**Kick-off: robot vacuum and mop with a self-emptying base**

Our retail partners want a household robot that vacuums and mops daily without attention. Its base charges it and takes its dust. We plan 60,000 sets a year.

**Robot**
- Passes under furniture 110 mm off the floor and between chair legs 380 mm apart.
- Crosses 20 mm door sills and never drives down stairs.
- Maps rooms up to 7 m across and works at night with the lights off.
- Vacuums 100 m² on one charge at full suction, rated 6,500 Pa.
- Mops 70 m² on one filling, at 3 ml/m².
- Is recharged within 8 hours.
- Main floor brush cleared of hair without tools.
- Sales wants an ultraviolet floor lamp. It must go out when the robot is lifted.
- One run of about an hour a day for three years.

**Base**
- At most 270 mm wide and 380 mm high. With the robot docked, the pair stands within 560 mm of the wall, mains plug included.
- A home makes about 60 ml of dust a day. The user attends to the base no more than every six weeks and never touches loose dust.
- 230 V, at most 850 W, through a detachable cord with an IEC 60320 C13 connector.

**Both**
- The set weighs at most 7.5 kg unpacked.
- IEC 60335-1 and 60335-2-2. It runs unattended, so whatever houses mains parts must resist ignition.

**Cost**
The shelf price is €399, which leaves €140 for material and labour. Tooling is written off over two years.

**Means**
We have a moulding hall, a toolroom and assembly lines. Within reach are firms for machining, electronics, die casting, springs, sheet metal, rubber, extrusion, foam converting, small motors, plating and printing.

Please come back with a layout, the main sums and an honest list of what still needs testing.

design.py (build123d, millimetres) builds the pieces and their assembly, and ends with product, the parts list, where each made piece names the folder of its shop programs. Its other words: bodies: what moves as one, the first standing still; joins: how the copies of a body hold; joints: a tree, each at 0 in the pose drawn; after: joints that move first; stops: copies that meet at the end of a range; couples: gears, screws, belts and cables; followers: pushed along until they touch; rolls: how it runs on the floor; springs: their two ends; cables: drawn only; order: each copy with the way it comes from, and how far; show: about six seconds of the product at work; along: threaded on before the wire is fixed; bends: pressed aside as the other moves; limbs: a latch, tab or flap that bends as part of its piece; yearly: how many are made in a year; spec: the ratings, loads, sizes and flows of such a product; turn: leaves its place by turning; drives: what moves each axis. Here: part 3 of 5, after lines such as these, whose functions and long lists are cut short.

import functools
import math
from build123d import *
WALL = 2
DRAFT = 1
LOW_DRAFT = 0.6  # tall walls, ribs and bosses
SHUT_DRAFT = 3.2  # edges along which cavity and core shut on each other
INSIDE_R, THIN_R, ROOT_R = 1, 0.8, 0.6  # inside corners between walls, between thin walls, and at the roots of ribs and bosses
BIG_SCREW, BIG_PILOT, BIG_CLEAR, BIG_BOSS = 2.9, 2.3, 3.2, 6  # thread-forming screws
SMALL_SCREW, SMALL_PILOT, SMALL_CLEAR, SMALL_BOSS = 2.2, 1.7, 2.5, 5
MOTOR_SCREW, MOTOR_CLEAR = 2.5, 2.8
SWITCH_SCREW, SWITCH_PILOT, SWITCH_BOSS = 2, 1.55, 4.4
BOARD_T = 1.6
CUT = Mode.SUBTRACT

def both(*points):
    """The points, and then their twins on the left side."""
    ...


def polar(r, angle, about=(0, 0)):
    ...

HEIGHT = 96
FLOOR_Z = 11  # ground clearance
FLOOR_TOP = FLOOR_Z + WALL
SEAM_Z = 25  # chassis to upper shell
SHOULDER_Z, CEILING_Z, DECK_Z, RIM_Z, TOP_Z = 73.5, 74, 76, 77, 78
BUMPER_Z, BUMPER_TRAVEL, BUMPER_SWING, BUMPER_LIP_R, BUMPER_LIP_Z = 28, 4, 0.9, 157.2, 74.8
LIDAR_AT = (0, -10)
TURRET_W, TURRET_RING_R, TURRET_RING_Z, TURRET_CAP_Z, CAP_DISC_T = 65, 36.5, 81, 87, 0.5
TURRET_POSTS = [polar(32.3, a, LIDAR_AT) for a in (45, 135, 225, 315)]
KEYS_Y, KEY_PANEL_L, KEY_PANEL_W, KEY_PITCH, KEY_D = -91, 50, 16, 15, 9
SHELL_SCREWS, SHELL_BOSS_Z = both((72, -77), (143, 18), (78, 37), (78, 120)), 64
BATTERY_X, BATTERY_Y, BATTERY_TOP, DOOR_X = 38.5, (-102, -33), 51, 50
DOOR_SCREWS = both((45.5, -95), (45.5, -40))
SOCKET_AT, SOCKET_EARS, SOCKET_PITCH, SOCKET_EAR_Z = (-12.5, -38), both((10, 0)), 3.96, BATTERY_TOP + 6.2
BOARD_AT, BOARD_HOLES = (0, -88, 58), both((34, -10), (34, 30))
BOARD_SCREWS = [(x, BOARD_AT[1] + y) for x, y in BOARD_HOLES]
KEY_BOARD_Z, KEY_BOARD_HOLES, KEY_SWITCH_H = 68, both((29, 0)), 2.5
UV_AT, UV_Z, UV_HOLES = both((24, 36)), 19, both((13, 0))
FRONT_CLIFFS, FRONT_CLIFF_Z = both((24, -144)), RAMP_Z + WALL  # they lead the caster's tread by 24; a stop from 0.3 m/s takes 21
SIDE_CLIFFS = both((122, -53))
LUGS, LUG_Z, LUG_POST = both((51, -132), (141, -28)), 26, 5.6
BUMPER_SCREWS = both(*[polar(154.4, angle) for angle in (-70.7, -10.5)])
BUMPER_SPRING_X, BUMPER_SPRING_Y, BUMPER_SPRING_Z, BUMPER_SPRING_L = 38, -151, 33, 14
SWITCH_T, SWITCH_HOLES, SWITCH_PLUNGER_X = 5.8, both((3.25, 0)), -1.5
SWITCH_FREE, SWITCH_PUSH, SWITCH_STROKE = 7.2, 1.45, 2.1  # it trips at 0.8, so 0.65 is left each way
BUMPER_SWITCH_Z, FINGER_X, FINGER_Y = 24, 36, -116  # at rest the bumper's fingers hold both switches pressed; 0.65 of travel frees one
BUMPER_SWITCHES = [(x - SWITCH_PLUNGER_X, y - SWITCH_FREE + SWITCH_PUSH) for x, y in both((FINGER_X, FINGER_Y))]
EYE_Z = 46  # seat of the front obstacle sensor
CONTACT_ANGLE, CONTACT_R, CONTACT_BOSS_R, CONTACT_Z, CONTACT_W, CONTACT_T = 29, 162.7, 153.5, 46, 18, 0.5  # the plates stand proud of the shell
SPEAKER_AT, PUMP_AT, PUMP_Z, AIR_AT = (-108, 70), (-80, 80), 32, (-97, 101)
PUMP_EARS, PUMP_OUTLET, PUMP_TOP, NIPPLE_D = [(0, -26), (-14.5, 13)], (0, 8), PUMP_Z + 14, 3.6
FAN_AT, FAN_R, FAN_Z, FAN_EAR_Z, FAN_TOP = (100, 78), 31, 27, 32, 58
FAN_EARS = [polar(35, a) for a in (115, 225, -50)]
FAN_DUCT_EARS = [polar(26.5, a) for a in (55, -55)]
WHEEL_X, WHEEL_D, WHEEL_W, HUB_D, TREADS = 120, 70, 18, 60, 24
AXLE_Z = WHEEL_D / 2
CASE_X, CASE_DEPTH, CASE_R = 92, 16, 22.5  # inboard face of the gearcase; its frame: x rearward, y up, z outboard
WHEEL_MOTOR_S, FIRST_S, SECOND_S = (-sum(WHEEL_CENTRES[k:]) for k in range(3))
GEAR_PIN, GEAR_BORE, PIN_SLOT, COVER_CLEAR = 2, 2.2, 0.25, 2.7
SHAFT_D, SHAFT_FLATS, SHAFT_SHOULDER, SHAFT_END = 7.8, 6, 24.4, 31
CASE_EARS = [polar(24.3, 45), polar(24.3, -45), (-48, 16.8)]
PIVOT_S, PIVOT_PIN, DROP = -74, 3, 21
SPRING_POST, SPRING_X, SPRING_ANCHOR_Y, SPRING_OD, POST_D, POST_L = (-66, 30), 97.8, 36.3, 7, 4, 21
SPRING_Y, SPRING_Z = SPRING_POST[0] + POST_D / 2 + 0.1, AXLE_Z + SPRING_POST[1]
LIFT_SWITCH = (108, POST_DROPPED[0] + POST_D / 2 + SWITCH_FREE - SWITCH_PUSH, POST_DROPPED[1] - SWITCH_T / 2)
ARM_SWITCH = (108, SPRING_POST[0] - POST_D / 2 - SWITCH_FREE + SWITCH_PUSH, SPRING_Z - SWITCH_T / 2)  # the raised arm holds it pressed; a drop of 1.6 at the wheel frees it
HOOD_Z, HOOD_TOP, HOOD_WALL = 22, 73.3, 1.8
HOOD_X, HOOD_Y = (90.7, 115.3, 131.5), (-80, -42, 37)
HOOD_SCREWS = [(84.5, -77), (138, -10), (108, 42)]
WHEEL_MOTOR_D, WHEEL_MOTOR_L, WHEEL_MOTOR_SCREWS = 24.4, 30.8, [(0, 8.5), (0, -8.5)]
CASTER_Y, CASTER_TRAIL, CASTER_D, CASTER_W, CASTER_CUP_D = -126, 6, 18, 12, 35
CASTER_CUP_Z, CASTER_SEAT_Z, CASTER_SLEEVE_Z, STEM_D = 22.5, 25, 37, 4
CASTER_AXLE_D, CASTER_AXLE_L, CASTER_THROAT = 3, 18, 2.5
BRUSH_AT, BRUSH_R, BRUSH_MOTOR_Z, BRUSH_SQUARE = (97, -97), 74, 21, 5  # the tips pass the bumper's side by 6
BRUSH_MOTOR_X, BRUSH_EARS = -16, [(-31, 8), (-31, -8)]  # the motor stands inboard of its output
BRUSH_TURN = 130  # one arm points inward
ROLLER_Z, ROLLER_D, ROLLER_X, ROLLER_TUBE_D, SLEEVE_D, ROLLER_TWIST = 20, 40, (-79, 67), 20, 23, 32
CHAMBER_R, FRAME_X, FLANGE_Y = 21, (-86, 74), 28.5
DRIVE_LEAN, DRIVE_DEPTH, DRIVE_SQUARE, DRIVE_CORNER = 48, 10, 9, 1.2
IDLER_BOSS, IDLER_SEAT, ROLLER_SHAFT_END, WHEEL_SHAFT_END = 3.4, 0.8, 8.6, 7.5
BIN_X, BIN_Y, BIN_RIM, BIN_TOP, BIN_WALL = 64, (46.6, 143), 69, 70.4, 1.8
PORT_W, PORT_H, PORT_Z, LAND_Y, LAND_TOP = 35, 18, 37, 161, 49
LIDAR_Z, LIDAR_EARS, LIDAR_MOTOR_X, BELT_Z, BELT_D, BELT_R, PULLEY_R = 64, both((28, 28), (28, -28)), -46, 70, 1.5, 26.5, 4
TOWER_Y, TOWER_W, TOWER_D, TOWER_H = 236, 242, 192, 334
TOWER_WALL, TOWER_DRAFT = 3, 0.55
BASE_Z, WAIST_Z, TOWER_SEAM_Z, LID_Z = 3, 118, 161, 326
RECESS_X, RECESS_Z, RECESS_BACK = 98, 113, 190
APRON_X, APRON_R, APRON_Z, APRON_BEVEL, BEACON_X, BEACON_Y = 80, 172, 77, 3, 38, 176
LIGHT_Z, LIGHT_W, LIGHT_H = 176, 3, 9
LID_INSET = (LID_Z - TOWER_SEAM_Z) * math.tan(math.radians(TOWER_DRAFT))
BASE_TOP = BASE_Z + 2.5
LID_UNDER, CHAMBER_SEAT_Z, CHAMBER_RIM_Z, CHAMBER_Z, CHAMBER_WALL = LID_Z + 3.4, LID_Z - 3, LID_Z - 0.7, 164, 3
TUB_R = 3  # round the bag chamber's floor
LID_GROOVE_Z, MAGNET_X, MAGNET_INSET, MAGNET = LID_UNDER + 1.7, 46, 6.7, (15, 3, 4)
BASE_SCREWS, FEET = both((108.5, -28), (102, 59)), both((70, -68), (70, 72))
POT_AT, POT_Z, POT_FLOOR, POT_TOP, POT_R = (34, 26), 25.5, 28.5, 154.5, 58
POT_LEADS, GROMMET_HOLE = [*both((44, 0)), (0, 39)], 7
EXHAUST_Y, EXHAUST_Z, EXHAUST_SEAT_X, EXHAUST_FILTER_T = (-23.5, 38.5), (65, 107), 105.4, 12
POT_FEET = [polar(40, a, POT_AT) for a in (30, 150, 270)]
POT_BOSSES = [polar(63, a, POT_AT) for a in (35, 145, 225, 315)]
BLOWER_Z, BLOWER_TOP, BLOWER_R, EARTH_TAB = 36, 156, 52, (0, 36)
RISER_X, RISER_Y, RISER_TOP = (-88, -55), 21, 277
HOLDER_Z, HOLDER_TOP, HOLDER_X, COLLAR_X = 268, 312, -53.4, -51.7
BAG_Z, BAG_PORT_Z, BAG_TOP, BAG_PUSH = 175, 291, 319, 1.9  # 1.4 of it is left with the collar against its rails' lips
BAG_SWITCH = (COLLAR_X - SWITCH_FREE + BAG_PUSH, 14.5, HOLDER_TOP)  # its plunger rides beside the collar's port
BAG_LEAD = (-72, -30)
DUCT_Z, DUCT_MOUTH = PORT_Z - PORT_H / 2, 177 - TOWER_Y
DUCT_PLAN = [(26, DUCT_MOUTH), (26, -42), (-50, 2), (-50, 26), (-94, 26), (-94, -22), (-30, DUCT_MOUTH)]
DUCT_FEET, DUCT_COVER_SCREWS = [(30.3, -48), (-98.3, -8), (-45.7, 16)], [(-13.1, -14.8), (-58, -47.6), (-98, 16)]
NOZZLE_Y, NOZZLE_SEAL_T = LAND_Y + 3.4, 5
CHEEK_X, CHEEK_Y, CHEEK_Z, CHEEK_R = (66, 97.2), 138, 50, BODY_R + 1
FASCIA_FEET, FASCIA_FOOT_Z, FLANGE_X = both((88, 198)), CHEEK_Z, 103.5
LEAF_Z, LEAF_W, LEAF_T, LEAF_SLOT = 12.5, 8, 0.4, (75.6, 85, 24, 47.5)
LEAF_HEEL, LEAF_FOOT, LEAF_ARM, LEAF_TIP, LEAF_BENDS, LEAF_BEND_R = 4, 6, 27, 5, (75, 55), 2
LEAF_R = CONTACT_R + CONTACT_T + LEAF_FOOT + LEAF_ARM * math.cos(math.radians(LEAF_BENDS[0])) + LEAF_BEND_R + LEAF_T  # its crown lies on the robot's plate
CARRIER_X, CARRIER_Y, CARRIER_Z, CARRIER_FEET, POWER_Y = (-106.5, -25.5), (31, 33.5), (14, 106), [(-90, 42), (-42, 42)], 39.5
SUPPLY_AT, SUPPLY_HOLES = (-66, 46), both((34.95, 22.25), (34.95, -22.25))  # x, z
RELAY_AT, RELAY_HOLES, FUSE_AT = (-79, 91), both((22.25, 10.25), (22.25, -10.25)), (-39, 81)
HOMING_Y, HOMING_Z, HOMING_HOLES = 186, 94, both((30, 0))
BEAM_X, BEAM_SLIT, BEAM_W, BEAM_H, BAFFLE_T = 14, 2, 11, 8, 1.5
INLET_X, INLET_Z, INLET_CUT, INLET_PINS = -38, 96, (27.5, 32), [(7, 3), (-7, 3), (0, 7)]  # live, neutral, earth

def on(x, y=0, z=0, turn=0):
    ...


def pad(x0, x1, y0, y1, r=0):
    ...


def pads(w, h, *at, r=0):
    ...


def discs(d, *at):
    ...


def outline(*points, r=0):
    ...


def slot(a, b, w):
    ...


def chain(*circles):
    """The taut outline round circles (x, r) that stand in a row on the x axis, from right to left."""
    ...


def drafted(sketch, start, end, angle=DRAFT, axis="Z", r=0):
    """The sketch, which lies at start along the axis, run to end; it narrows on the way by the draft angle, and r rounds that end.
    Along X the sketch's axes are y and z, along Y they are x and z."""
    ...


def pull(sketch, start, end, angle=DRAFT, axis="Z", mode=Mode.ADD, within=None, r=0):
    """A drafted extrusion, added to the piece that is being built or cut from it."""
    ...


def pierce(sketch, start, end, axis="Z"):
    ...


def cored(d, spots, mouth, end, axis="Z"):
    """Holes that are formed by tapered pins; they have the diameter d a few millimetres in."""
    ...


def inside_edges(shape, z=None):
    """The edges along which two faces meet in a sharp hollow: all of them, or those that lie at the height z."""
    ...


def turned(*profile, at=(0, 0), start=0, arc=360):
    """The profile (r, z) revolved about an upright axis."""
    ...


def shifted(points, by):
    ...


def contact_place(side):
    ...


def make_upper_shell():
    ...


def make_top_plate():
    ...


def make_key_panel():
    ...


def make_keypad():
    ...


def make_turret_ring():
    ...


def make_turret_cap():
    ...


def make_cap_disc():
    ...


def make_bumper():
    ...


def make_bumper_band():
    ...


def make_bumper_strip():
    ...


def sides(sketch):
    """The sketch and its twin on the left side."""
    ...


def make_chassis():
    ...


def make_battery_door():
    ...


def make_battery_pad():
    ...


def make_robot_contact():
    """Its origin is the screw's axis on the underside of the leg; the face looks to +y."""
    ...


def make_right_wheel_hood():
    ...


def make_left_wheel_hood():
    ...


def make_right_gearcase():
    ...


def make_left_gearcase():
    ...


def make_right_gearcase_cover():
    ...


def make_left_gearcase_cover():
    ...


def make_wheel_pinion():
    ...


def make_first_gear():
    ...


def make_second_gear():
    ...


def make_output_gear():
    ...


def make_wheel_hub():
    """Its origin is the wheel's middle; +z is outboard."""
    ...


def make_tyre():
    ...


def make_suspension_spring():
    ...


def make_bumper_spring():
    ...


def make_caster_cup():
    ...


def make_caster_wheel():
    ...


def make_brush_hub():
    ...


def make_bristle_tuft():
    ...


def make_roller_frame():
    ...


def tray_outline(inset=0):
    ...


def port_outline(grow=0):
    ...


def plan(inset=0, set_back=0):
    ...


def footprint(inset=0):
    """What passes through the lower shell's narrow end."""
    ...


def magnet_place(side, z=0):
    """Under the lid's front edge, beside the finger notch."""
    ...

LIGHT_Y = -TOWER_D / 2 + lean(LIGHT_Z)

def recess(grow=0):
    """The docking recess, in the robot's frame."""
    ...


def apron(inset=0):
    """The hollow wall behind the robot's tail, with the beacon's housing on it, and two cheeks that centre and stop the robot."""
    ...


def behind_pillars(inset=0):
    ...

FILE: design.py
def make_fascia():
    with BuildPart() as fascia:
        add(recess(WALL - 0.15) & behind_pillars())
        pull(pad(-FLANGE_X, FLANGE_X, -10, WAIST_Z), 145, RECESS_BACK, LOW_DRAFT, "Y", within=behind_pillars() - behind_pillars(WALL))  # flange behind the shell's opening
        add(recess(), mode=CUT)
        add(apron())
        pierce(pad(-120, 120, 130, 200), -20, BASE_TOP)
        fillet(inside_edges(fascia.part), INSIDE_R)
        add(apron(WALL), mode=CUT)
        corners = inside_edges(fascia.part)
        fillet(corners - corners.filter_by_position(Axis.Z, CHEEK_Z, APRON_Z), INSIDE_R)
        fillet(inside_edges(fascia.part), ROOT_R)  # behind the apron's narrow bevel
        # Baffles behind the window: a slit makes the centre beam of 12 degrees, and the side beams end on the centre line
        baffles = both((BEAM_SLIT / 2 + BAFFLE_T / 2, HOMING_Z), (BEAM_X - BAFFLE_T / 2, HOMING_Z))
        pull(pads(BAFFLE_T, BEAM_H, *baffles), BEACON_Y + WALL, HOMING_Y - 1.5, LOW_DRAFT, "Y")
        pierce(pads(BEAM_SLIT, BEAM_H, (0, HOMING_Z)) + pads(BEAM_W, BEAM_H, *both((BEAM_X + BEAM_W / 2, HOMING_Z))), BEACON_Y - 1, BEACON_Y + WALL, "Y")
        # Dust port, slots for the contacts, bosses for the homing board and two feet
        pierce(port_outline(3), 145, APRON_R + 4, "Y")
        pierce(sides(pad(*LEAF_SLOT, 1)), CHEEK_Y, 150, "Y")
        pull(discs(SMALL_BOSS, *shifted(HOMING_HOLES, (0, HOMING_Z))), BEACON_Y + WALL, HOMING_Y, axis="Y")
        cored(SMALL_PILOT, shifted(HOMING_HOLES, (0, HOMING_Z)), HOMING_Y, BEACON_Y + WALL, "Y")
        for x, y in FASCIA_FEET:
            pull(pad(x - 5.5, x + 5.5, FASCIA_FOOT_Z - 0.05, FASCIA_FOOT_Z + 2.3), RECESS_BACK + 1, y + 4, LOW_DRAFT, "Y")
            pierce(slot((x, y), (x, y + 8), BIG_CLEAR), FASCIA_FOOT_Z - 1, FASCIA_FOOT_Z + 3)
    return fascia.part


def make_beacon_window():
    with BuildPart() as window:
        pull(pad(-BEACON_X + 2, BEACON_X - 2, -15, 15, 2), 0, 1.5)
    return window.part


def tower_frame(points):
    return shifted(points, (0, -TOWER_Y))

def make_tower_base():
    posts = [(POT_FEET, POT_Z), (DUCT_FEET, DUCT_Z), (tower_frame(FASCIA_FEET), FASCIA_FOOT_Z), (CARRIER_FEET, CARRIER_Z[0])]
    leaves, window = tower_frame(both(polar(LEAF_R, 90 - CONTACT_ANGLE))), lambda grow: duct_outline(-grow) + discs(9 + 2 * grow, *DUCT_COVER_SCREWS)
    with BuildPart() as base:
        with BuildSketch() as floor:
            add(footprint())
            with Locations((0, -TOWER_Y)):
                Circle(APRON_R, mode=CUT)
                add(sides(pad(*CHEEK_X, CHEEK_Y, RECESS_BACK)) - discs(2 * CHEEK_R))
        pull(floor.sketch, BASE_Z, BASE_TOP, 0)
        pull(discs(96, POT_AT) - discs(92.6, POT_AT), BASE_TOP, BASE_TOP + 6, LOW_DRAFT)
        fillet(inside_edges(base.part, BASE_TOP), INSIDE_R)
        pull(window(2.6), BASE_TOP, DUCT_Z - 4, LOW_DRAFT)  # a well, through which the duct's cover comes off to clear a blockage
        fillet(inside_edges(base.part, BASE_TOP), INSIDE_R)
        for spots, top in posts:
            pull(discs(BIG_BOSS + 0.8, *spots), BASE_TOP, top, LOW_DRAFT)
            cored(BIG_PILOT, spots, top, top - 9)
            if top > BASE_TOP + 12:
                pull(discs(3.6, *spots), BASE_Z, top - 10.6, mode=CUT)
        pull(discs(SMALL_BOSS + 0.2, *leaves), BASE_TOP, LEAF_Z, LOW_DRAFT)
        fillet(inside_edges(base.part, BASE_TOP).filter_by(lambda edge: edge.is_closed), ROOT_R)
        cored(SMALL_PILOT, leaves, LEAF_Z, BASE_TOP)
        pull(window(0.75), BASE_Z, DUCT_Z, LOW_DRAFT, mode=CUT)
        pierce(discs(BIG_CLEAR, *BASE_SCREWS), BASE_Z, BASE_TOP)
    return base.part


def make_power_carrier():
    (back, face), (foot, top) = CARRIER_Y, CARRIER_Z
    boards = shifted(SUPPLY_HOLES, SUPPLY_AT) + shifted(RELAY_HOLES, RELAY_AT)
    with BuildPart() as carrier:
        pull(pad(*CARRIER_X, foot, top, 2), back, face, 0, "Y")
        pull(pad(CARRIER_FEET[0][0] - 6, CARRIER_FEET[1][0] + 6, foot, foot + 2.4), face, CARRIER_FEET[0][1] + 4, LOW_DRAFT, "Y")
        pull(discs(BIG_BOSS, *boards) + discs(SMALL_BOSS + 0.4, FUSE_AT), face, POWER_Y, DRAFT, "Y")
        cored(BIG_PILOT, boards, POWER_Y, back, "Y")
        cored(SMALL_PILOT, [FUSE_AT], POWER_Y, face, "Y")
        for x, y in CARRIER_FEET:
            pierce(slot((x, y), (x, y + 8), BIG_CLEAR), foot - 1, foot + 3)
    return carrier.part


def riser_outline(grow=0):
    return pad(RISER_X[0] - grow, RISER_X[1] + grow, -RISER_Y - grow, RISER_Y + grow, 6 + grow)


def duct_outline(inset=0):
    with BuildSketch() as sketch:
        add(outline(*DUCT_PLAN, r=4))
        if inset:
            offset(amount=-inset)
    return sketch.sketch


DUCT_ROOF, DUCT_TOP = DUCT_Z + PORT_H + WALL + 0.5, CHAMBER_Z - 4.2


def duct_mouth():
    return drafted(pad(-PORT_W / 2 + 0.3, PORT_W / 2 - 0.3, DUCT_MOUTH - 2, DUCT_MOUTH + 4), DUCT_Z, DUCT_Z + PORT_H, SHUT_DRAFT)


def make_dust_duct():
    with BuildPart() as duct:
        pull(duct_outline(), DUCT_Z, DUCT_ROOF, LOW_DRAFT)
        pull(riser_outline(1.2), DUCT_ROOF, DUCT_TOP, LOW_DRAFT)
        fillet(inside_edges(duct.part), INSIDE_R)
        pull(discs(10, *DUCT_FEET), DUCT_Z, DUCT_Z + WALL, 0)
        pull(discs(BIG_BOSS + 0.6, *DUCT_COVER_SCREWS), DUCT_Z, DUCT_Z + 9, LOW_DRAFT)
        pull(discs(9, *DUCT_COVER_SCREWS), DUCT_Z, DUCT_Z + WALL, 0)
        pull(duct_outline(WALL), DUCT_Z, DUCT_ROOF - WALL, LOW_DRAFT, mode=CUT, r=INSIDE_R)
        pull(riser_outline(1.2 - WALL), DUCT_ROOF - WALL, DUCT_TOP, LOW_DRAFT, mode=CUT)
        add(duct_mouth(), mode=CUT)
        pierce(discs(BIG_CLEAR, *DUCT_FEET), DUCT_Z, DUCT_Z + WALL)
        cored(BIG_PILOT, DUCT_COVER_SCREWS, DUCT_Z + 9, DUCT_Z)
    return duct.part


def make_duct_cover():
    with BuildPart() as cover:
        pull(duct_outline() + discs(9, *DUCT_COVER_SCREWS), DUCT_Z, DUCT_Z - WALL, 0)
        pierce(discs(BIG_CLEAR, *DUCT_COVER_SCREWS), DUCT_Z - WALL, DUCT_Z)
    return cover.part


def make_riser_gasket():
    with BuildPart() as gasket:
        extrude(riser_outline(3.5) - riser_outline(-WALL - 0.5), 6)  # squeezed by 1.8, more than the chamber's floor bows
    return gasket.part


def nozzle_face():
    return pad(-24, 24, SEAM_Z + 0.3, LAND_TOP - 0.3, 4)


def make_nozzle():
    with BuildPart() as nozzle:
        pull(port_outline(3.2), NOZZLE_Y, DUCT_MOUTH + TOWER_Y + 0.5, 0, "Y")
        pull(nozzle_face(), NOZZLE_Y, NOZZLE_Y + WALL, 0, "Y")
        pierce(port_outline(-1.3), 150, 180, "Y")
    return nozzle.part


def make_nozzle_seal():
    """It meets the flat on the bin's tail, and forgives 3 mm of the robot's aim."""
    with BuildPart() as seal:
        extrude(Pos(0, -PORT_Z) * (nozzle_face() - port_outline(-1.3)), NOZZLE_SEAL_T)
    return seal.part


def make_dock_contact():
    """Its origin is the screw's axis on the underside of the foot; the arm rises toward -y."""
    with BuildPart() as leaf:
        with BuildSketch(Plane.YZ):
            with BuildLine():
                line = Line((LEAF_HEEL, LEAF_T / 2), (-LEAF_FOOT, LEAF_T / 2))
                for angle, length in zip(LEAF_BENDS, (LEAF_ARM, LEAF_TIP)):
                    bend = JernArc(line @ 1, line % 1, LEAF_BEND_R + LEAF_T / 2, -angle)
                    line = Line(bend @ 1, bend @ 1 + (bend % 1) * length)
                offset(amount=LEAF_T / 2, side=Side.BOTH, kind=Kind.INTERSECTION)
            make_face()
        extrude(amount=LEAF_W / 2, both=True)
        pierce(discs(SMALL_CLEAR), 0, LEAF_T)
    return leaf.part


def exhaust_outline(inset=0):
    """Seen from the right, about the pot's axis."""
    return pad(EXHAUST_Y[0] - POT_AT[1] + inset, EXHAUST_Y[1] - POT_AT[1] - inset, EXHAUST_Z[0] + inset, EXHAUST_Z[1] - inset, 5 - inset)


def pot_room():
    return drafted(discs(2 * POT_R - 5), POT_TOP, POT_FLOOR, LOW_DRAFT)


def make_blower_pot():
    """Its spout leads the blower's air through a filter to the right vents, past the mains parts."""
    at = lambda points: shifted(points, (-POT_AT[0], -POT_AT[1]))
    seat = EXHAUST_SEAT_X - POT_AT[0]
    with BuildPart() as pot:
        pull(discs(2 * POT_R), POT_TOP, POT_Z, LOW_DRAFT)
        pull(discs(2 * POT_R + 6) + discs(11, *at(POT_BOSSES)), POT_TOP - 2.5, POT_TOP, 0)
        pull(discs(BIG_BOSS + 0.4, *at(POT_BOSSES)), POT_TOP, CHAMBER_Z)
        pull(exhaust_outline(), 20, seat + 20, LOW_DRAFT, "X", within=on(*at([(0, 0)])[0]) * drafted(footprint(0.2), POT_Z, POT_TOP, 0))
        add(pot_room(), mode=CUT)
        pull(exhaust_outline(2.3), seat + EXHAUST_FILTER_T, seat, LOW_DRAFT, "X", CUT)
        pull(exhaust_outline(3.2), seat, 20, LOW_DRAFT, "X", CUT)
        pull(discs(48) - discs(44), POT_FLOOR, POT_FLOOR + 8, LOW_DRAFT)  # seat of the lower mount
        pierce(discs(GROMMET_HOLE, *POT_LEADS) + discs(BIG_CLEAR, *at(POT_FEET)), POT_Z, POT_FLOOR)
        cored(BIG_PILOT, at(POT_BOSSES), CHAMBER_Z, POT_TOP - 1)
    return pot.part


def make_exhaust_filter():
    with BuildPart() as foam:
        extrude(Pos(POT_AT[1] - sum(EXHAUST_Y) / 2, -sum(EXHAUST_Z) / 2) * exhaust_outline(1.8), EXHAUST_FILTER_T)
    return foam.part


def make_lower_mount():
    with BuildPart() as mount:
        add(turned((11, POT_FLOOR), (22.1, POT_FLOOR), (22.1, BLOWER_Z + 6), (15.9, BLOWER_Z + 6), (15.9, BLOWER_Z), (11, BLOWER_Z)))
    return mount.part


def make_upper_mount():
    with BuildPart() as mount:
        add(turned((BLOWER_R - 1.1, BLOWER_TOP - 12), (POT_R - 2.4, BLOWER_TOP - 12), (POT_R - 2.4, BLOWER_TOP + 3), (42, BLOWER_TOP + 3), (41, CHAMBER_Z + 1.1), (37, CHAMBER_Z + 1.1), (36, BLOWER_TOP), (BLOWER_R - 1.1, BLOWER_TOP)))
    return mount.part


def make_bag_chamber():
    floor = CHAMBER_Z + CHAMBER_WALL
    with BuildPart() as tub:
        pull(plan(11.5), CHAMBER_SEAT_Z, CHAMBER_Z, 0.7, r=TUB_R + CHAMBER_WALL)
        pull(plan(LID_INSET + 2.9) - pad(-34, 34, -110, -TOWER_D / 2 + 9.6), CHAMBER_SEAT_Z, CHAMBER_RIM_Z, 0)
        fillet(inside_edges(tub.part, CHAMBER_SEAT_Z), INSIDE_R)
        for side in (1, -1):
            pierce(magnet_place(side) * pad(-14, 14, -5, MAGNET[1] / 2 + 0.4), CHAMBER_SEAT_Z, CHAMBER_RIM_Z)
        # The lid bears on this rim, so that the suction on lid and floor meets in the chamber's own wall
        pull(plan(LID_INSET + 3.7) - plan(LID_INSET + 6) - pad(-MAGNET_X - 16, MAGNET_X + 16, -110, 0), CHAMBER_RIM_Z, LID_GROOVE_Z - 0.1)
        fillet(inside_edges(tub.part, CHAMBER_RIM_Z), ROOT_R)
        pull(plan(11.5 + CHAMBER_WALL), CHAMBER_RIM_Z, floor, 0.7, mode=CUT, r=TUB_R)
        pull(riser_outline(), floor, RISER_TOP, LOW_DRAFT)
        fillet(inside_edges(tub.part, floor), CHAMBER_WALL / 2)
        pull(discs(94, POT_AT) - discs(90.4, POT_AT), floor, BAG_Z - 2, LOW_DRAFT)  # rim round the motor filter
        pull(pads(1.6, 110, (-40, 0), (-24, -14)) + pads(110, 1.6, (36, -36), (30, -58)), floor, BAG_Z, LOW_DRAFT)  # air passes under the bag
        fillet(inside_edges(tub.part, floor), ROOT_R)
        pull(riser_outline(-WALL), CHAMBER_Z, RISER_TOP, LOW_DRAFT, mode=CUT)
        with BuildSketch() as grille:
            with Locations(POT_AT):
                with PolarLocations(23, 16):
                    SlotOverall(22, 3.4)
        pierce(grille.sketch + discs(BIG_CLEAR, *POT_BOSSES) + discs(GROMMET_HOLE, BAG_LEAD), CHAMBER_Z, floor)
    return tub.part


def make_motor_filter():
    with BuildPart() as foam:
        extrude(discs(92), 8)
    return foam.part


HOLDER_FIT = -(HOLDER_Z - CHAMBER_Z - CHAMBER_WALL) * math.tan(math.radians(LOW_DRAFT)) + 0.03


def make_bag_holder():
    back, lip = COLLAR_X - 0.1, COLLAR_X + 2.1
    screws = shifted([(y, x) for x, y in SWITCH_HOLES], BAG_SWITCH)
    with BuildPart() as holder:
        pull(riser_outline(HOLDER_FIT + WALL) + pad(HOLDER_X - 2.4, HOLDER_X, -37.6, 37.6), HOLDER_Z, HOLDER_TOP, 0.5)
        fillet(inside_edges(holder.part), INSIDE_R)
        for side in (1, -1):  # rails for the bag's collar
            pull(pad(HOLDER_X - 1, lip + 2.1, side * 31, side * 37.6) - pad(back, lip, -35.3, 35.3), HOLDER_Z, HOLDER_TOP - 4, 0.5)
        pull(pad(HOLDER_X - 1, lip + 1.7, -36.5, 36.5), HOLDER_Z, HOLDER_Z + WALL, 0)
        fillet(inside_edges(holder.part, HOLDER_Z + WALL).sort_by(SortBy.LENGTH)[-1], INSIDE_R)
        pull(riser_outline(HOLDER_FIT), HOLDER_Z, HOLDER_TOP - WALL, LOW_DRAFT, mode=CUT, r=INSIDE_R)
        pull(discs(SWITCH_BOSS, *screws) & riser_outline(HOLDER_FIT + 1), HOLDER_TOP - WALL, HOLDER_TOP - 6, LOW_DRAFT)
        cored(SWITCH_PILOT, screws, HOLDER_TOP, HOLDER_TOP - 4.9)
        pierce(discs(26, (0, BAG_PORT_Z)), HOLDER_X - 6, HOLDER_X + 1, "X")
    return holder.part


def make_bag_seal():
    with BuildPart() as seal:
        extrude(discs(36) - discs(26), 3)
    return seal.part


# ================================================================ circuit boards, bare
def bare_board(shape, holes, hole=SMALL_CLEAR):
    with BuildPart() as board:
        extrude(shape - discs(hole, *holes), BOARD_T)
    return board.part


MAIN_BOARD = [(-62, 41), (-62, -22), (-42, -42), (42, -42), (62, -22), (62, 41)]
KEY_BOARD = [(-33, 10), (-33, -10), (33, -10), (33, 10)]
UV_BOARD = [(-17, 5), (-17, -5), (17, -5), (17, 5)]
HOMING_BOARD = [(-34, 14), (-34, -14), (34, -14), (34, 14)]
# Sockets: x and y of the mouth on its board, and the way that it faces
PLUGS = {"battery": (-12.5, 41, 90), "lidar": (0, 41, 90), "roller": (11, 41, 90), "obstacle": (0, -42, -90), "keys": (0, 19, -90)}
for name, (x, y, facing) in {"UV": (23, 41, 90), "wheel": (62, 28, 0), "tail": (62, -2, 0), "rim": (62, -15.5, 0), "home": (54.5, -29.5, -45), "brush": (46.5, -37.5, -45), "front": (31, -42, -90)}.items():
    PLUGS |= {f"right {name}": (x, y, facing), f"left {name}": (-x, y, 180 - facing)}
KEY_PLUG, UV_WIRES = (0, 10, 90), (-6, -1)
HOMING_PLUGS = {"supply": (-17, 7, -90), "contacts": (0, -7, -90), "lamp": (14, 8, -90), "bag": (2, 8, -90)}


def make_main_board():
    return bare_board(outline(*MAIN_BOARD), BOARD_HOLES)


def make_key_board():
    return bare_board(outline(*KEY_BOARD), KEY_BOARD_HOLES)


def make_uv_board():
    return bare_board(outline(*UV_BOARD), UV_HOLES)


def make_homing_board():
    return bare_board(outline(*HOMING_BOARD), HOMING_HOLES)


# ================================================================ bought parts, to their outside sizes
def screw(d, length, head, high, point=0):
    with BuildPart() as part:
        tip = [(0.1 * d, -length), (d / 2, point - length)] if point else [(d / 2 - 0.3, -length), (d / 2, 0.3 - length)]
        add(turned((0, -length), *tip, (d / 2, 0), (head / 2, 0), (head / 2, 0.55 * high), (0.33 * head, high), (0, high)))
        pierce(pads(0.52 * head, 0.22 * d, (0, 0)) + pads(0.22 * d, 0.52 * head, (0, 0)), 0.35 * high, high)
    return part.part


def make_big_screw():
    return screw(BIG_SCREW, 9.5, 5.5, 2.4, 2.3)


def make_small_screw(length=6.5):
    return screw(SMALL_SCREW, length, 4.2, 1.8, 1.75)


def make_flange_screw():
    return screw(BIG_SCREW, 8, 11, 2, 2.3)


def make_motor_screw(length=5):
    return screw(MOTOR_SCREW, length, 5, 2.1)


def make_switch_screw():
    return screw(SWITCH_SCREW, 10, 3.6, 1.4)


def make_pin(d, length):
    with BuildPart() as pin:
        extrude(discs(d), length)
        chamfer(pin.edges().filter_by(GeomType.CIRCLE), d / 10)
    return pin.part


def make_ring(bore, outside, length):
    with BuildPart() as ring:
        extrude(discs(outside) - discs(bore), length)
    return ring.part


def make_bush(bore, outside, length):
    """Its flange is at the top."""
    with BuildPart() as bush:
        add(turned((bore / 2, 0), (outside / 2, 0), (outside / 2, length - 1), (outside / 2 + 1.5, length - 1), (outside / 2 + 1.5, length), (bore / 2, length)))
    return bush.part


def make_motor(d, length, boss, shaft, screws, encoder=False):
    """A brushed can motor: its front face lies on z = 0 and the shaft points to +z."""
    with BuildPart() as motor:
        extrude(discs(d), 4 - length)
        fillet(motor.edges().group_by(Axis.Z)[-1], 0.9)
        pull(discs(d - 1), 4 - length, -length, 0)
        pull(discs(boss), 0, 1.8, 0)
        pull(pads(0.5, 2.6, *both((d / 3 if encoder else d / 4, 0))), -length, -length - 3, 0)  # terminals
        if encoder:  # board with two Hall sensors and the plug
            pull(discs(d - 2), -length - 1.2, -length - 2.2, 0)
            pull(pad(-5, 5, 7.4, 9.8), -length - 2.2, -length - 6, 0)
        else:
            pull(discs(boss), -length, -length - 2, 0)
        pierce(discs(shaft + 0.04), -length - 2.2 if encoder else -3, 2)
        if screws:
            pierce(discs(MOTOR_SCREW, *screws), -4, 0)
    return motor.part


def make_wheel_motor_shaft():
    with BuildPart() as shaft:
        pull(discs(2), WHEEL_SHAFT_END, -WHEEL_MOTOR_L - 5.5, 0)
        pull(discs(13), -WHEEL_MOTOR_L - 3, -WHEEL_MOTOR_L - 5.5, 0)  # the encoder's magnet disc
    return shaft.part


def make_switch():
    with BuildPart() as case:
        extrude(pad(-6.4, 6.4, -1.5, 5, 0.4) - discs(SWITCH_SCREW + 0.1, *SWITCH_HOLES), SWITCH_T)
        pull(pads(0.5, 3.5, (0, -3.25), *both((5.08, -3.25))), SWITCH_T / 2 - 0.6, SWITCH_T / 2 + 0.6, 0)
        pierce(discs(1.7, (SWITCH_PLUNGER_X, SWITCH_T / 2)), 2.2, 5, "Y")
    return case.part


def make_switch_plunger():
    with BuildPart() as plunger:
        pull(discs(1.6, (SWITCH_PLUNGER_X, SWITCH_T / 2)), 4.4, SWITCH_FREE, 0, "Y")
        fillet(plunger.edges().group_by(Axis.Y)[-1], 0.6)
    return plunger.part


def make_caster_stem():
    foot = CASTER_CUP_Z - WALL
    with BuildPart() as stem:
        add(turned((0, foot - 1.2), (3.5, foot - 1.2), (3.5, foot), (STEM_D / 2, foot), (STEM_D / 2, CASTER_SLEEVE_Z + 2), (STEM_D / 2 - 0.4, CASTER_SLEEVE_Z + 2.5), (0, CASTER_SLEEVE_Z + 2.5)))
        pierce(discs(6) - discs(3.2), CASTER_SLEEVE_Z + 0.15, CASTER_SLEEVE_Z + 0.8)
    return stem.part


def make_e_clip():
    with BuildPart() as clip:
        extrude(discs(7) - discs(3.2) - pad(0, 5, -1.35, 1.35), 0.6)
    return clip.part


def make_brush_gearmotor():
    motor = (BRUSH_MOTOR_X, 0)
    with BuildPart() as case:
        for ear in BRUSH_EARS:
            pull(slot(motor, ear, 7), BRUSH_MOTOR_Z, BRUSH_MOTOR_Z + WALL, 0)
        pull(chain((0, 7.5), (BRUSH_MOTOR_X, 14)), BRUSH_MOTOR_Z, BRUSH_MOTOR_Z + 12, 0)
        pull(discs(24.4, motor), BRUSH_MOTOR_Z + 12, BRUSH_MOTOR_Z + 30, 0)
        fillet(case.edges().group_by(Axis.Z)[-1], 1)
        pull(pads(2.6, 0.5, *shifted([(0, 8), (0, -8)], motor)), BRUSH_MOTOR_Z + 30, BRUSH_MOTOR_Z + 33, 0)
        pull(discs(11), BRUSH_MOTOR_Z, FLOOR_Z + 0.2, 0)
        pierce(discs(SMALL_CLEAR, *BRUSH_EARS), BRUSH_MOTOR_Z, BRUSH_MOTOR_Z + WALL)
        pierce(discs(7.3), FLOOR_Z, BRUSH_MOTOR_Z)
    return case.part


def make_brush_shaft():
    with BuildPart() as shaft:
        pull(discs(7.2), FLOOR_Z - 0.2, BRUSH_MOTOR_Z - 0.1, 0)
        pull(pads(BRUSH_SQUARE, BRUSH_SQUARE, (0, 0)), FLOOR_Z - 0.2, 6, 0)
        pierce(discs(MOTOR_SCREW), 6, 14)
    return shaft.part


def make_fan():
    with BuildPart() as fan:
        pull(discs(2 * FAN_R), FAN_Z + 8, FAN_TOP, 0)
        pull(discs(36), FAN_Z, FAN_Z + 8, 0)
        pull(pad(10, 38, -23, -4), FAN_Z + 10, FAN_TOP - 4, 0)
        for ear in FAN_EARS:
            pull(slot((0, 0), ear, 6), FAN_EAR_Z, FAN_EAR_Z + WALL, 0)
            pull(slot((0, 0), (0.8 * ear[0], 0.8 * ear[1]), 5), FAN_EAR_Z + WALL, FAN_Z + 8, 0)
        pierce(discs(2 * FAN_R - 3) + pad(10, 39, -21.5, -5.5), FAN_Z + 11.5, FAN_TOP - 5.5)
        pierce(discs(28), FAN_Z + 12, FAN_TOP)
        pierce(discs(4.1), FAN_Z + 3, FAN_Z + 12)
        pierce(discs(SMALL_CLEAR, *FAN_EARS), FAN_EAR_Z, FAN_EAR_Z + WALL)
        pierce(discs(MOTOR_SCREW, *FAN_DUCT_EARS), FAN_TOP - 4, FAN_TOP)
    return fan.part


def impeller(r, z0, z1, vanes):
    with BuildSketch() as blades:
        with PolarLocations(0.68 * r, vanes):
            Rectangle(0.7 * r, 1, rotation=40)
    pull(discs(2 * r), z0, z0 + 1.5, 0)
    pull(blades.sketch, z0 + 1.5, z1, 0)


def make_fan_impeller():
    with BuildPart() as wheel:
        impeller(26, FAN_Z + 12.5, FAN_TOP - 7, 9)
        pull(discs(4), FAN_Z + 3.1, FAN_Z + 17, 0)
    return wheel.part


def make_blower():
    scroll = BLOWER_TOP - 30
    with BuildPart() as blower:
        add(turned((0, BLOWER_Z), (16, BLOWER_Z), (16, BLOWER_Z + 10), (31, BLOWER_Z + 14), (31, BLOWER_Z + 40), (40, BLOWER_Z + 40), (40, scroll - 6), (BLOWER_R, scroll), (BLOWER_R, BLOWER_TOP), (0, BLOWER_TOP)))
        add(turned((0, BLOWER_Z + 3), (4.05, BLOWER_Z + 3), (4.05, BLOWER_Z + 17), (28, BLOWER_Z + 17), (28, BLOWER_Z + 44), (20, BLOWER_Z + 44), (20, scroll + 4), (BLOWER_R - 1, scroll + 4), (BLOWER_R - 1, BLOWER_TOP - 1), (18, BLOWER_TOP - 1), (18, BLOWER_TOP), (0, BLOWER_TOP)), mode=CUT)
        pierce(pad(-14, 14, BLOWER_Z + 19, BLOWER_Z + 37, 3), -40, 40, "Y")  # exhaust windows
        pull(pads(14, 12, *both((36, 0))), BLOWER_Z + 20, BLOWER_Z + 30, 0)  # brush holders
        pull(pads(6.3, 0.8, EARTH_TAB), BLOWER_Z + 40, BLOWER_Z + 32, 0)
    return blower.part


def make_blower_rotor():
    with BuildPart() as rotor:
        pull(discs(8), BLOWER_Z + 3.1, BLOWER_TOP - 12, 0)
        pull(discs(22), BLOWER_Z + 19, BLOWER_Z + 33, 0)
        pull(discs(36), BLOWER_Z + 42, BLOWER_Z + 78, 0)
        impeller(46, BLOWER_TOP - 17, BLOWER_TOP - 4, 9)
    return rotor.part


def make_lidar_base():
    motor = (LIDAR_MOTOR_X, 0)
    with BuildPart() as base:
        pull(chain((0, 31), (LIDAR_MOTOR_X, 14)) + slot(LIDAR_EARS[0], LIDAR_EARS[3], 7) + slot(LIDAR_EARS[1], LIDAR_EARS[2], 7), LIDAR_Z, LIDAR_Z + WALL, 0)
        pull(discs(34), LIDAR_Z, LIDAR_Z - 6, 0)
        pull(discs(24.4, motor), LIDAR_Z, LIDAR_Z - 12.3, 0)
        pull(pad(-6, 6, 21, 27), LIDAR_Z, LIDAR_Z - 4.5, 0)  # plug
        pierce(discs(26), LIDAR_Z - 3, LIDAR_Z + WALL)
        pierce(discs(2.04, motor) + discs(SMALL_CLEAR, *LIDAR_EARS), LIDAR_Z - 4, LIDAR_Z + WALL)
    return base.part


def make_lidar_head():
    with BuildPart() as head:
        low, high = BELT_Z - BELT_D / 2 - 0.1, BELT_Z + BELT_D / 2 + 0.1
        add(turned((0, LIDAR_Z - 2.8), (8.5, LIDAR_Z - 2.8), (8.5, LIDAR_Z + 3.5), (28, LIDAR_Z + 3.5), (28, low), (BELT_R, low), (BELT_R, high), (28, high), (28, 91), (27, 92), (0, 92)))
        pierce(discs(5, (-11, 84)) + discs(5.6, (11, 84)), -30, -22, "Y")  # laser and lens
    return head.part


def make_lidar_pulley():
    with BuildPart() as pulley:
        add(turned((0, LIDAR_Z - 3.9), (1, LIDAR_Z - 3.9), (1, BELT_Z - 2), (PULLEY_R + 1.5, BELT_Z - 2), (PULLEY_R + 1.5, BELT_Z - 0.85), (PULLEY_R, BELT_Z - 0.85), (PULLEY_R, BELT_Z + 0.85), (PULLEY_R + 1.5, BELT_Z + 0.85), (PULLEY_R + 1.5, BELT_Z + 2), (0, BELT_Z + 2)))
    return pulley.part


def make_lidar_belt():
    with BuildPart() as belt:
        pull(chain((0, BELT_R + BELT_D), (LIDAR_MOTOR_X, PULLEY_R + BELT_D)) - chain((0, BELT_R), (LIDAR_MOTOR_X, PULLEY_R)), BELT_Z - BELT_D / 2, BELT_Z + BELT_D / 2, 0)
        fillet(belt.edges().filter_by(Plane.XY), 0.6)
    return belt.part


def make_battery():
    with BuildPart() as pack:
        pull(pad(-37.5, 37.5, 0, 37, 9), -33.5, 33.5, 0, "Y")  # eight 18650 cells in a sleeve
    return pack.part


def make_battery_socket():
    low, top = BATTERY_TOP - 0.4, SOCKET_EAR_Z + WALL
    with BuildPart() as socket:
        pull(slot(*SOCKET_EARS, 5), SOCKET_EAR_Z, top, 0)
        pull(pad(-6.5, 6.5, -3.5, 3.5, 0.5), low, top, 0)
        pull(pads(2, 3, (0, 0), *both((SOCKET_PITCH, 0))), low, FLOOR_TOP + 37, 0)  # sprung contacts, pressed in
        pierce(pad(-5.4, 5.4, -4, 4), BATTERY_TOP + 3.5, top)
        pierce(discs(SMALL_CLEAR, *SOCKET_EARS), SOCKET_EAR_Z, top)
    return socket.part


def make_pump():
    with BuildPart() as pump:
        pull(discs(20, (0, PUMP_Z + 4)), -21, 3, 0, "Y")
        pull(pad(-10.5, 10.5, PUMP_Z - 6, PUMP_TOP, 4), 3, 21, 0, "Y")
        pull(discs(NIPPLE_D, PUMP_OUTLET), PUMP_TOP, PUMP_TOP + 6, 0)
        pierce(discs(1.7, PUMP_OUTLET), PUMP_TOP - 4, PUMP_TOP + 6)
        for x, y in PUMP_EARS:
            pull(slot((0, 0.6 * y if not x else y), (x, y), 6), PUMP_Z, PUMP_Z + WALL, 0)
        pierce(discs(SMALL_CLEAR, *PUMP_EARS), PUMP_Z, PUMP_Z + WALL)
    return pump.part


def make_air_hose():
    (outlet,), crown = shifted([PUMP_OUTLET], PUMP_AT), PUMP_TOP + 7
    span, heading = math.dist(outlet, AIR_AT), Vector(AIR_AT) - Vector(outlet)
    with BuildPart() as hose:
        with BuildLine(Plane(outlet, x_dir=heading, z_dir=heading.cross(Vector(0, 0, 1)))) as path:
            Line((0, PUMP_TOP + 0.5), (0, crown))
            ThreePointArc((0, crown), (span / 2, crown + span / 2), (span, crown))
            Line((span, crown), (span, SEAM_Z + 0.5))
        sweep(Pos(*outlet, PUMP_TOP + 0.5) * (discs(5.4) - discs(3.4)), path.line)
    return hose.part


def make_speaker():
    with BuildPart() as speaker:
        add(turned((0, 0), (6.75, 0), (6.75, 1.8), (11, 1.8), (13, 2.4), (14, 2.4), (14, 5), (12, 5), (11, 4), (0, 3.4)))
    return speaker.part


def make_cliff_sensor():
    with BuildPart() as sensor:
        extrude(pad(-4, 4, -8, 8, 0.5), 10)
        extrude(pad(-2.6, 2.6, -6.1, 6.1), -1.6)
        pierce(discs(3.4, (0, 3), (0, -3)), -1.6, 0)
    return sensor.part


def make_obstacle_sensor():
    with BuildPart() as sensor:
        extrude(pad(-18, 18, -146.8, -134, 1), 14)
        pierce(discs(6, (-5, 7), (5, 7)) + discs(4, (-13.5, 7), (13.5, 7)), -147, -145, "Y")
    return sensor.part


def make_homing_receiver():
    """Its lens lies at the bottom of a shade."""
    with BuildPart() as receiver:
        pull(pad(0.1 - CONTACT_W / 2, CONTACT_W / 2 - 0.1, 157.5, CONTACT_R - 0.3), 49, 57, 0)
        pierce(pad(-3.5, 3.5, 50, 56), 159, CONTACT_R, "Y")
        pull(discs(4, (0, 53)), 159, 159.7, 0, "Y")
    return receiver.part


def make_uv_window():
    with BuildPart() as pane:
        extrude(pad(-9.6, 9.6, -5, 5), 1)
    return pane.part


def make_hepa_filter():
    with BuildPart() as element:
        extrude(tray_outline(3.1), 9)
        with BuildSketch(Plane.XY.offset(9)):
            with GridLocations(4, 0, 28, 1):
                Rectangle(2, 38)
        extrude(amount=-6, mode=CUT)  # pleats
    return element.part


def make_hepa_seal():
    with BuildPart() as band:
        extrude(tray_outline(1.1) - tray_outline(3.1), 9)
    return band.part


def make_dust_bag():
    shape = lambda inset: plan(17.6 + inset) & pad(COLLAR_X + 5.2 + inset, 130, -100, 100, 14)
    with BuildPart() as bag:
        pull(shape(0), BAG_Z, BAG_TOP, 0)
        fillet(bag.faces().sort_by(Axis.Z)[-1].edges(), 3)
        pull(discs(34, (0, BAG_PORT_Z)), COLLAR_X + 2, COLLAR_X + 5.7, 0, "X")
        pierce(shape(1), BAG_Z + 1, BAG_TOP - 1.5)
        pierce(discs(28, (0, BAG_PORT_Z)), COLLAR_X, COLLAR_X + 7, "X")
    return bag.part


def make_bag_collar():
    with BuildPart() as collar:
        pull(pad(-35, 35, HOLDER_Z + WALL, BAG_TOP, 3) - discs(28, (0, BAG_PORT_Z)), COLLAR_X, COLLAR_X + 2, 0, "X")
        pierce(outline((COLLAR_X, HOLDER_Z + WALL), (COLLAR_X + 1.7, HOLDER_Z + WALL), (COLLAR_X, HOLDER_Z + 5.5)), -20, 20, "Y")  # lead-in for the switch's plunger and the seal
    return collar.part


def make_power_supply():
    """Its mains plug is at +x."""
    with BuildPart() as supply:
        extrude(pads(76.2, 50.8, (0, 0)) - discs(BIG_CLEAR, *SUPPLY_HOLES), BOARD_T)
        pull(pads(15, 28, (-7.6, -2)) + pads(21, 15, (-7.6, -2)), BOARD_T, 25, 0)  # transformer
        pull(pads(10, 12, (20.6, 10)), BOARD_T, 18, 0)  # choke
        pull(discs(13, (12, -10)) + discs(8.4, (-23.6, 8.6), (-23.6, -8.6)), BOARD_T, 21, 0)  # capacitors
        pull(pads(6, 12, *both((34.6, 0))), BOARD_T, 4.6, 0)  # plugs and their pins
        pull(pads(1.1, 1.1, *both((35.1, 3.96), (35.1, -3.96))), 4.6, 11, 0)
    return supply.part


def make_relay_module():
    with BuildPart() as module:
        extrude(pads(50, 26, (0, 0)) - discs(3.1, *RELAY_HOLES), BOARD_T)
        pull(pads(19, 15.5, (2, 0)), BOARD_T, 18.5, 0)
        pull(pads(7, 14, *both((20.5, 0))), BOARD_T, 11.5, 0)  # terminals: contact at +x, coil at -x
    return module.part


def make_fuse_holder():
    with BuildPart() as holder:
        extrude(pad(-12.5, 12.5, -4.5, 4.5, 1) - discs(SMALL_CLEAR), 12)
        pierce(discs(5), WALL, 12)
    return holder.part


def make_grommet():
    r = GROMMET_HOLE / 2
    with BuildPart() as grommet:
        add(turned((1.1, -1.5), (r - 0.2, -1.5), (r + 0.8, 0), (r + 0.35, 0), (r + 0.35, CHAMBER_WALL), (r + 1.5, CHAMBER_WALL), (r + 1.5, CHAMBER_WALL + 1.5), (1.1, CHAMBER_WALL + 1.5)))
    return grommet.part


def make_magnet():
    with BuildPart() as magnet:
        extrude(pads(*MAGNET[:2], (0, 0)), MAGNET[2])
    return magnet.part


def make_status_lamp():
    with BuildPart() as lamp:
        pull(pad(-5, 5, LIGHT_Z - 7, LIGHT_Z + 7), LIGHT_Y + TOWER_WALL + 1.8, LIGHT_Y + TOWER_WALL + 4, 0, "Y")
    return lamp.part


def make_inlet():
    with BuildPart() as inlet:
        extrude(pads(31, 36, (0, 0), r=2), 3)
        extrude(pads(INLET_CUT[0] - 0.4, INLET_CUT[1] - 0.4, (0, 0), r=2.3), -24)
        pierce(outline(*both((12.3, -3.3)), (-12.3, 8.3), *both((7.3, 13.3))[::-1], (12.3, 8.3)), -13.5, 3)
        pierce(pads(24, 8, (0, -10.2)) - pads(23, 7, (0, -10.2)), 1.5, 3)  # fuse drawer
        pull(pads(2, 4, *INLET_PINS), -14, 1.5, 0)
        pull(pads(0.8, 6.3, *INLET_PINS), -24, -32, 0)
        for side in (1, -1):  # snaps that spring out behind the panel
            pull(outline((side * 13.3, -3.5), (side * 14.7, -3.5), (side * 13.3, -10)), -4, 4, 0, "Y")
    return inlet.part


def make_foot():
    with BuildPart() as foot:
        add(turned((0, 0), (5, 0), (4.2, -BASE_Z), (0, -BASE_Z)))
    return foot.part


# ================================================================ places
def under(x, y, z):
    """Upside down, for screws that go in from below."""
    return Location((x, y, z), (180, 0, 0))


def across(x, y, z, way=1, lean=0):
    """With its z along the robot's x, to the right or to the left."""
    return Plane((x, y, z), x_dir=(0, *polar(1, -lean)), z_dir=(way, 0, 0)).location


def along(x, y, z, way=1):
    """With its z along the robot's y, to the rear or to the front."""
    return Plane((x, y, z), x_dir=(1, 0, 0), z_dir=(0, way, 0)).location


SIDES = (1, -1)
HOME, TOWER, LIDAR = on(0), on(0, TOWER_Y), on(*LIDAR_AT)
POT = TOWER * on(*POT_AT)
CASES = [across(side * CASE_X, 0, AXLE_Z, side) for side in SIDES]
WHEELS = [across(side * WHEEL_X, 0, AXLE_Z, side) for side in SIDES]
DRIVE = across(FRAME_X[1], 0, ROLLER_Z, 1, DRIVE_LEAN)
ROLLER = across(sum(ROLLER_X) / 2, 0, ROLLER_Z, 1, DRIVE_LEAN)
BRUSHES = [on(*BRUSH_AT), on(-BRUSH_AT[0], BRUSH_AT[1], 0, 180)]
BRUSH_HUBS = [on(x, y, 0, turn) for (x, y), turn in zip(both(BRUSH_AT), (BRUSH_TURN, 180 - BRUSH_TURN))]
LIFT_SWITCHES = [on(*LIFT_SWITCH, 180), Location((-LIFT_SWITCH[0], LIFT_SWITCH[1], LIFT_SWITCH[2] + SWITCH_T), (180, 0, 0))]
ARM_SWITCHES = [on(*ARM_SWITCH), Location((-ARM_SWITCH[0], ARM_SWITCH[1], ARM_SWITCH[2] + SWITCH_T), (0, 180, 0))]

BUMPER_SWITCH_PLACES = [on(x, y, BUMPER_SWITCH_Z) for x, y in BUMPER_SWITCHES]
BAG_SWITCH_PLACE = TOWER * on(*BAG_SWITCH, -90)
SWITCH_SCREWS = [on(x, y, BUMPER_SWITCH_Z + SWITCH_T) for at in BUMPER_SWITCHES for x, y in shifted(SWITCH_HOLES, at)]
SWITCH_SCREWS += [under(side * x, y, LIFT_SWITCH[2]) for side in SIDES for x, y in shifted(SWITCH_HOLES, LIFT_SWITCH)]
SWITCH_SCREWS += [BAG_SWITCH_PLACE * on(x, y, SWITCH_T) for x, y in SWITCH_HOLES]
SWITCH_SCREWS += [under(side * x, y, ARM_SWITCH[2]) for side in SIDES for x, y in shifted(SWITCH_HOLES, ARM_SWITCH)]
SUPPLY, RELAY, FUSE = (TOWER * along(x, POWER_Y, z) for x, z in (SUPPLY_AT, RELAY_AT, FUSE_AT))
CONTACTS = [contact_place(side) * on(0, CONTACT_BOSS_R, CONTACT_Z) for side in SIDES]
LEAVES = [contact_place(side) * on(0, LEAF_R, LEAF_Z) for side in SIDES]
CLIFFS = [place for front, side in zip(FRONT_CLIFFS, SIDE_CLIFFS) for place in (on(*front, FRONT_CLIFF_Z, 90), on(*side, FLOOR_TOP))]
GROMMETS = [TOWER * on(*BAG_LEAD, CHAMBER_Z), *[POT * on(x, y, POT_Z) for x, y in POT_LEADS]]
SEAL_X = HOLDER_X - (BAG_PORT_Z - HOLDER_Z) * math.tan(math.radians(0.5))
FLAP_Y = BIN_Y[1] - (BIN_RIM - PORT_Z) * math.tan(math.radians(LOW_DRAFT))

if __name__ == "__main__":
    big_screw, small_screw, motor_screw, flange_screw = make_big_screw(), make_small_screw(), make_motor_screw(), make_flange_screw()
    switch, plunger = make_switch(), make_switch_plunger()
    assembly = Compound(
        children=[
            HOME * make_chassis(),  # Chassis-1
            HOME * make_upper_shell(),  # Upper shell-1
            *[under(x, y, SHELL_BOSS_Z - WALL) * big_screw for x, y in SHELL_SCREWS],  # Shell screw
            on(0, 0, DECK_Z) * make_top_plate(),  # Top plate-1
            LIDAR * make_turret_ring(),  # Turret ring-1
            LIDAR * make_turret_cap(),  # Turret cap-1
            on(*LIDAR_AT, HEIGHT - CAP_DISC_T) * make_cap_disc(),  # Cap disc-1
            *[under(x, y, CEILING_Z) * make_small_screw(19) for x, y in TURRET_POSTS],  # Turret screw
            on(0, KEYS_Y, DECK_Z) * make_key_panel(),  # Key panel-1
            on(0, KEYS_Y, CEILING_Z) * make_keypad(),  # Keypad-1
            on(0, KEYS_Y, KEY_BOARD_Z) * make_key_board(),  # Key board-1
            *[under(x, KEYS_Y + y, KEY_BOARD_Z) * small_screw for x, y in KEY_BOARD_HOLES],  # Key board screw
            LIDAR * make_lidar_base(),  # Lidar base-1
            on(*LIDAR_AT, LIDAR_Z - 2.9) * make_ring(21.6, 26, 5),  # Lidar bearing outer ring-1
            on(*LIDAR_AT, LIDAR_Z - 2.9) * make_ring(17, 21.5, 5),  # Lidar bearing inner ring-1
            LIDAR * make_lidar_head(),  # Lidar head-1
            LIDAR * on(LIDAR_MOTOR_X) * make_lidar_pulley(),  # Lidar pulley-1
            LIDAR * make_lidar_belt(),  # Lidar belt-1
            *[LIDAR * under(x, y, LIDAR_Z) * small_screw for x, y in LIDAR_EARS],  # Lidar screw
            *[contact_place(side) * make_homing_receiver() for side in SIDES],  # Homing receiver
            HOME * make_bumper(),  # Bumper-1
            HOME * make_bumper_band(),  # Bumper band-1
            HOME * make_bumper_strip(),  # Bumper strip-1
            *[under(x, y, LUG_Z) * small_screw for x, y in BUMPER_SCREWS],  # Strip screw
            *[on(x, y, BUMPER_Z + 0.2) * flange_screw for x, y in LUGS],  # Lug screw
            *[along(side * BUMPER_SPRING_X, BUMPER_SPRING_Y, BUMPER_SPRING_Z) * make_bumper_spring() for side in SIDES],  # Bumper spring
            *[place * switch for place in BUMPER_SWITCH_PLACES],  # Bumper switch
            *[place * on(0, -SWITCH_PUSH) * plunger for place in BUMPER_SWITCH_PLACES],  # Bumper switch plunger
            *[place * make_switch_screw() for place in SWITCH_SCREWS],  # Switch screw
            on(0, 0, EYE_Z) * make_obstacle_sensor(),  # Obstacle sensor-1
            *[place * make_cliff_sensor() for place in CLIFFS],  # Cliff sensor
            *[on(x, y, FLOOR_TOP) * make_uv_window() for x, y in UV_AT],  # UV window
            *[under(x, y, UV_Z + BOARD_T) * make_uv_board() for x, y in UV_AT],  # UV board
            *[on(x, y, UV_Z + BOARD_T) * small_screw for at in UV_AT for x, y in shifted(UV_HOLES, at)],  # UV screw
            *[place * make_robot_contact() for place in CONTACTS],  # Robot contact
            *[place * on(0, 0, CONTACT_T) * small_screw for place in CONTACTS],  # Contact screw
            on(0, sum(BATTERY_Y) / 2, FLOOR_TOP) * make_battery(),  # Battery-1
            on(0, sum(BATTERY_Y) / 2, BATTERY_TOP - 1.5) * make_battery_pad(),  # Battery pad-1
            on(*SOCKET_AT) * make_battery_socket(),  # Battery socket-1
            *[on(x, y, SOCKET_EAR_Z + WALL) * small_screw for x, y in shifted(SOCKET_EARS, SOCKET_AT)],  # Socket screw
            HOME * make_battery_door(),  # Battery door-1
            *[under(x, y, FLOOR_Z) * small_screw for x, y in DOOR_SCREWS],  # Door screw
            on(*BOARD_AT) * make_main_board(),  # Main board-1
            *[on(x, y, BOARD_AT[2] + BOARD_T) * small_screw for x, y in BOARD_SCREWS],  # Board screw
            on(*SPEAKER_AT, SEAM_Z) * make_speaker(),  # Speaker-1
            on(*PUMP_AT) * make_pump(),  # Pump-1
            *[on(x, y, PUMP_Z + WALL) * small_screw for x, y in shifted(PUMP_EARS, PUMP_AT)],  # Pump screw
            HOME * make_air_hose(),  # Air hose-1
            HOME * make_right_wheel_hood(),  # Right wheel hood-1
            HOME * make_left_wheel_hood(),  # Left wheel hood-1
            *[on(x, y, HOOD_Z + WALL) * big_screw for x, y in both(*HOOD_SCREWS)],  # Hood screw
            across(CASE_X, 0, AXLE_Z) * make_right_gearcase(),  # Right gearcase-1
            across(-CASE_X, 0, AXLE_Z) * make_left_gearcase(),  # Left gearcase-1
            across(CASE_X + CASE_DEPTH, 0, AXLE_Z) * make_right_gearcase_cover(),  # Right gearcase cover-1
            across(-CASE_X - CASE_DEPTH, 0, AXLE_Z) * make_left_gearcase_cover(),  # Left gearcase cover-1
            *[across(side * (CASE_X + CASE_DEPTH + WALL), s, AXLE_Z + t, side) * small_screw for side in SIDES for s, t in CASE_EARS],  # Gearcase screw
            *[case * on(WHEEL_MOTOR_S) * make_motor(WHEEL_MOTOR_D, WHEEL_MOTOR_L, 6.5, 2, WHEEL_MOTOR_SCREWS, True) for case in CASES],  # Wheel motor
            *[case * on(WHEEL_MOTOR_S) * make_wheel_motor_shaft() for case in CASES],  # Wheel motor shaft
            *[case * on(WHEEL_MOTOR_S + s, t, WALL) * motor_screw for case in CASES for s, t in WHEEL_MOTOR_SCREWS],  # Wheel motor screw
            *[case * on(WHEEL_MOTOR_S) * make_wheel_pinion() for case in CASES],  # Wheel pinion
            *[case * on(s) * make_pin(GEAR_PIN, 18) for case in CASES for s in (FIRST_S, SECOND_S)],  # Gear pin
            *[case * on(FIRST_S) * make_first_gear() for case in CASES],  # First gear
            *[case * on(SECOND_S) * make_second_gear() for case in CASES],  # Second gear
            *[case * make_output_gear() for case in CASES],  # Output gear
            *[case * on(0, 0, CASE_DEPTH) * make_bush(8, 12, 8) for case in CASES],  # Wheel bush
            *[place * make_wheel_hub() for place in WHEELS],  # Wheel hub
            *[place * make_tyre() for place in WHEELS],  # Tyre
            *[case * on(0, 0, SHAFT_END + WALL) * big_screw for case in CASES],  # Wheel screw
            *[across(side * (HOOD_X[0] - HOOD_WALL + 0.1), PIVOT_S, AXLE_Z, side) * make_pin(PIVOT_PIN, 28) for side in SIDES],  # Arm pin
            *[along(side * SPRING_X, SPRING_Y, SPRING_Z) * make_suspension_spring() for side in SIDES],  # Suspension spring
            *[place * switch for place in LIFT_SWITCHES],  # Lift switch
            *[place * plunger for place in LIFT_SWITCHES],  # Lift switch plunger
            *[place * switch for place in ARM_SWITCHES],  # Arm switch
            *[place * on(0, -SWITCH_PUSH) * plunger for place in ARM_SWITCHES],  # Arm switch plunger
            on(0, CASTER_Y) * make_caster_cup(),  # Caster cup-1
            on(0, CASTER_Y) * make_caster_stem(),  # Caster stem-1
            on(0, CASTER_Y, CASTER_SLEEVE_Z + 0.17, 180) * make_e_clip(),  # Caster clip-1
            across(0, CASTER_Y + CASTER_TRAIL, CASTER_D / 2) * make_caster_wheel(),  # Caster wheel-1
            across(-CASTER_AXLE_L / 2, CASTER_Y + CASTER_TRAIL, CASTER_D / 2) * make_pin(CASTER_AXLE_D, CASTER_AXLE_L),  # Caster axle-1
            *[place * make_brush_gearmotor() for place in BRUSHES],  # Brush gearmotor
            *[place * on(x, y, BRUSH_MOTOR_Z + WALL) * small_screw for place in BRUSHES for x, y in BRUSH_EARS],  # Gearmotor screw
            *[place * make_brush_shaft() for place in BRUSH_HUBS],  # Brush shaft
            *[place * make_brush_hub() for place in BRUSH_HUBS],  # Brush hub
            *[place * on(0, 0, 0, turn) * make_bristle_tuft() for place in BRUSH_HUBS for turn in (0, 120, 240)],  # Bristle tuft
            *[place * under(0, 0, 4.5) * make_motor_screw(8) for place in BRUSH_HUBS],  # Brush screw
            HOME * make_roller_frame(),  # Roller frame-1
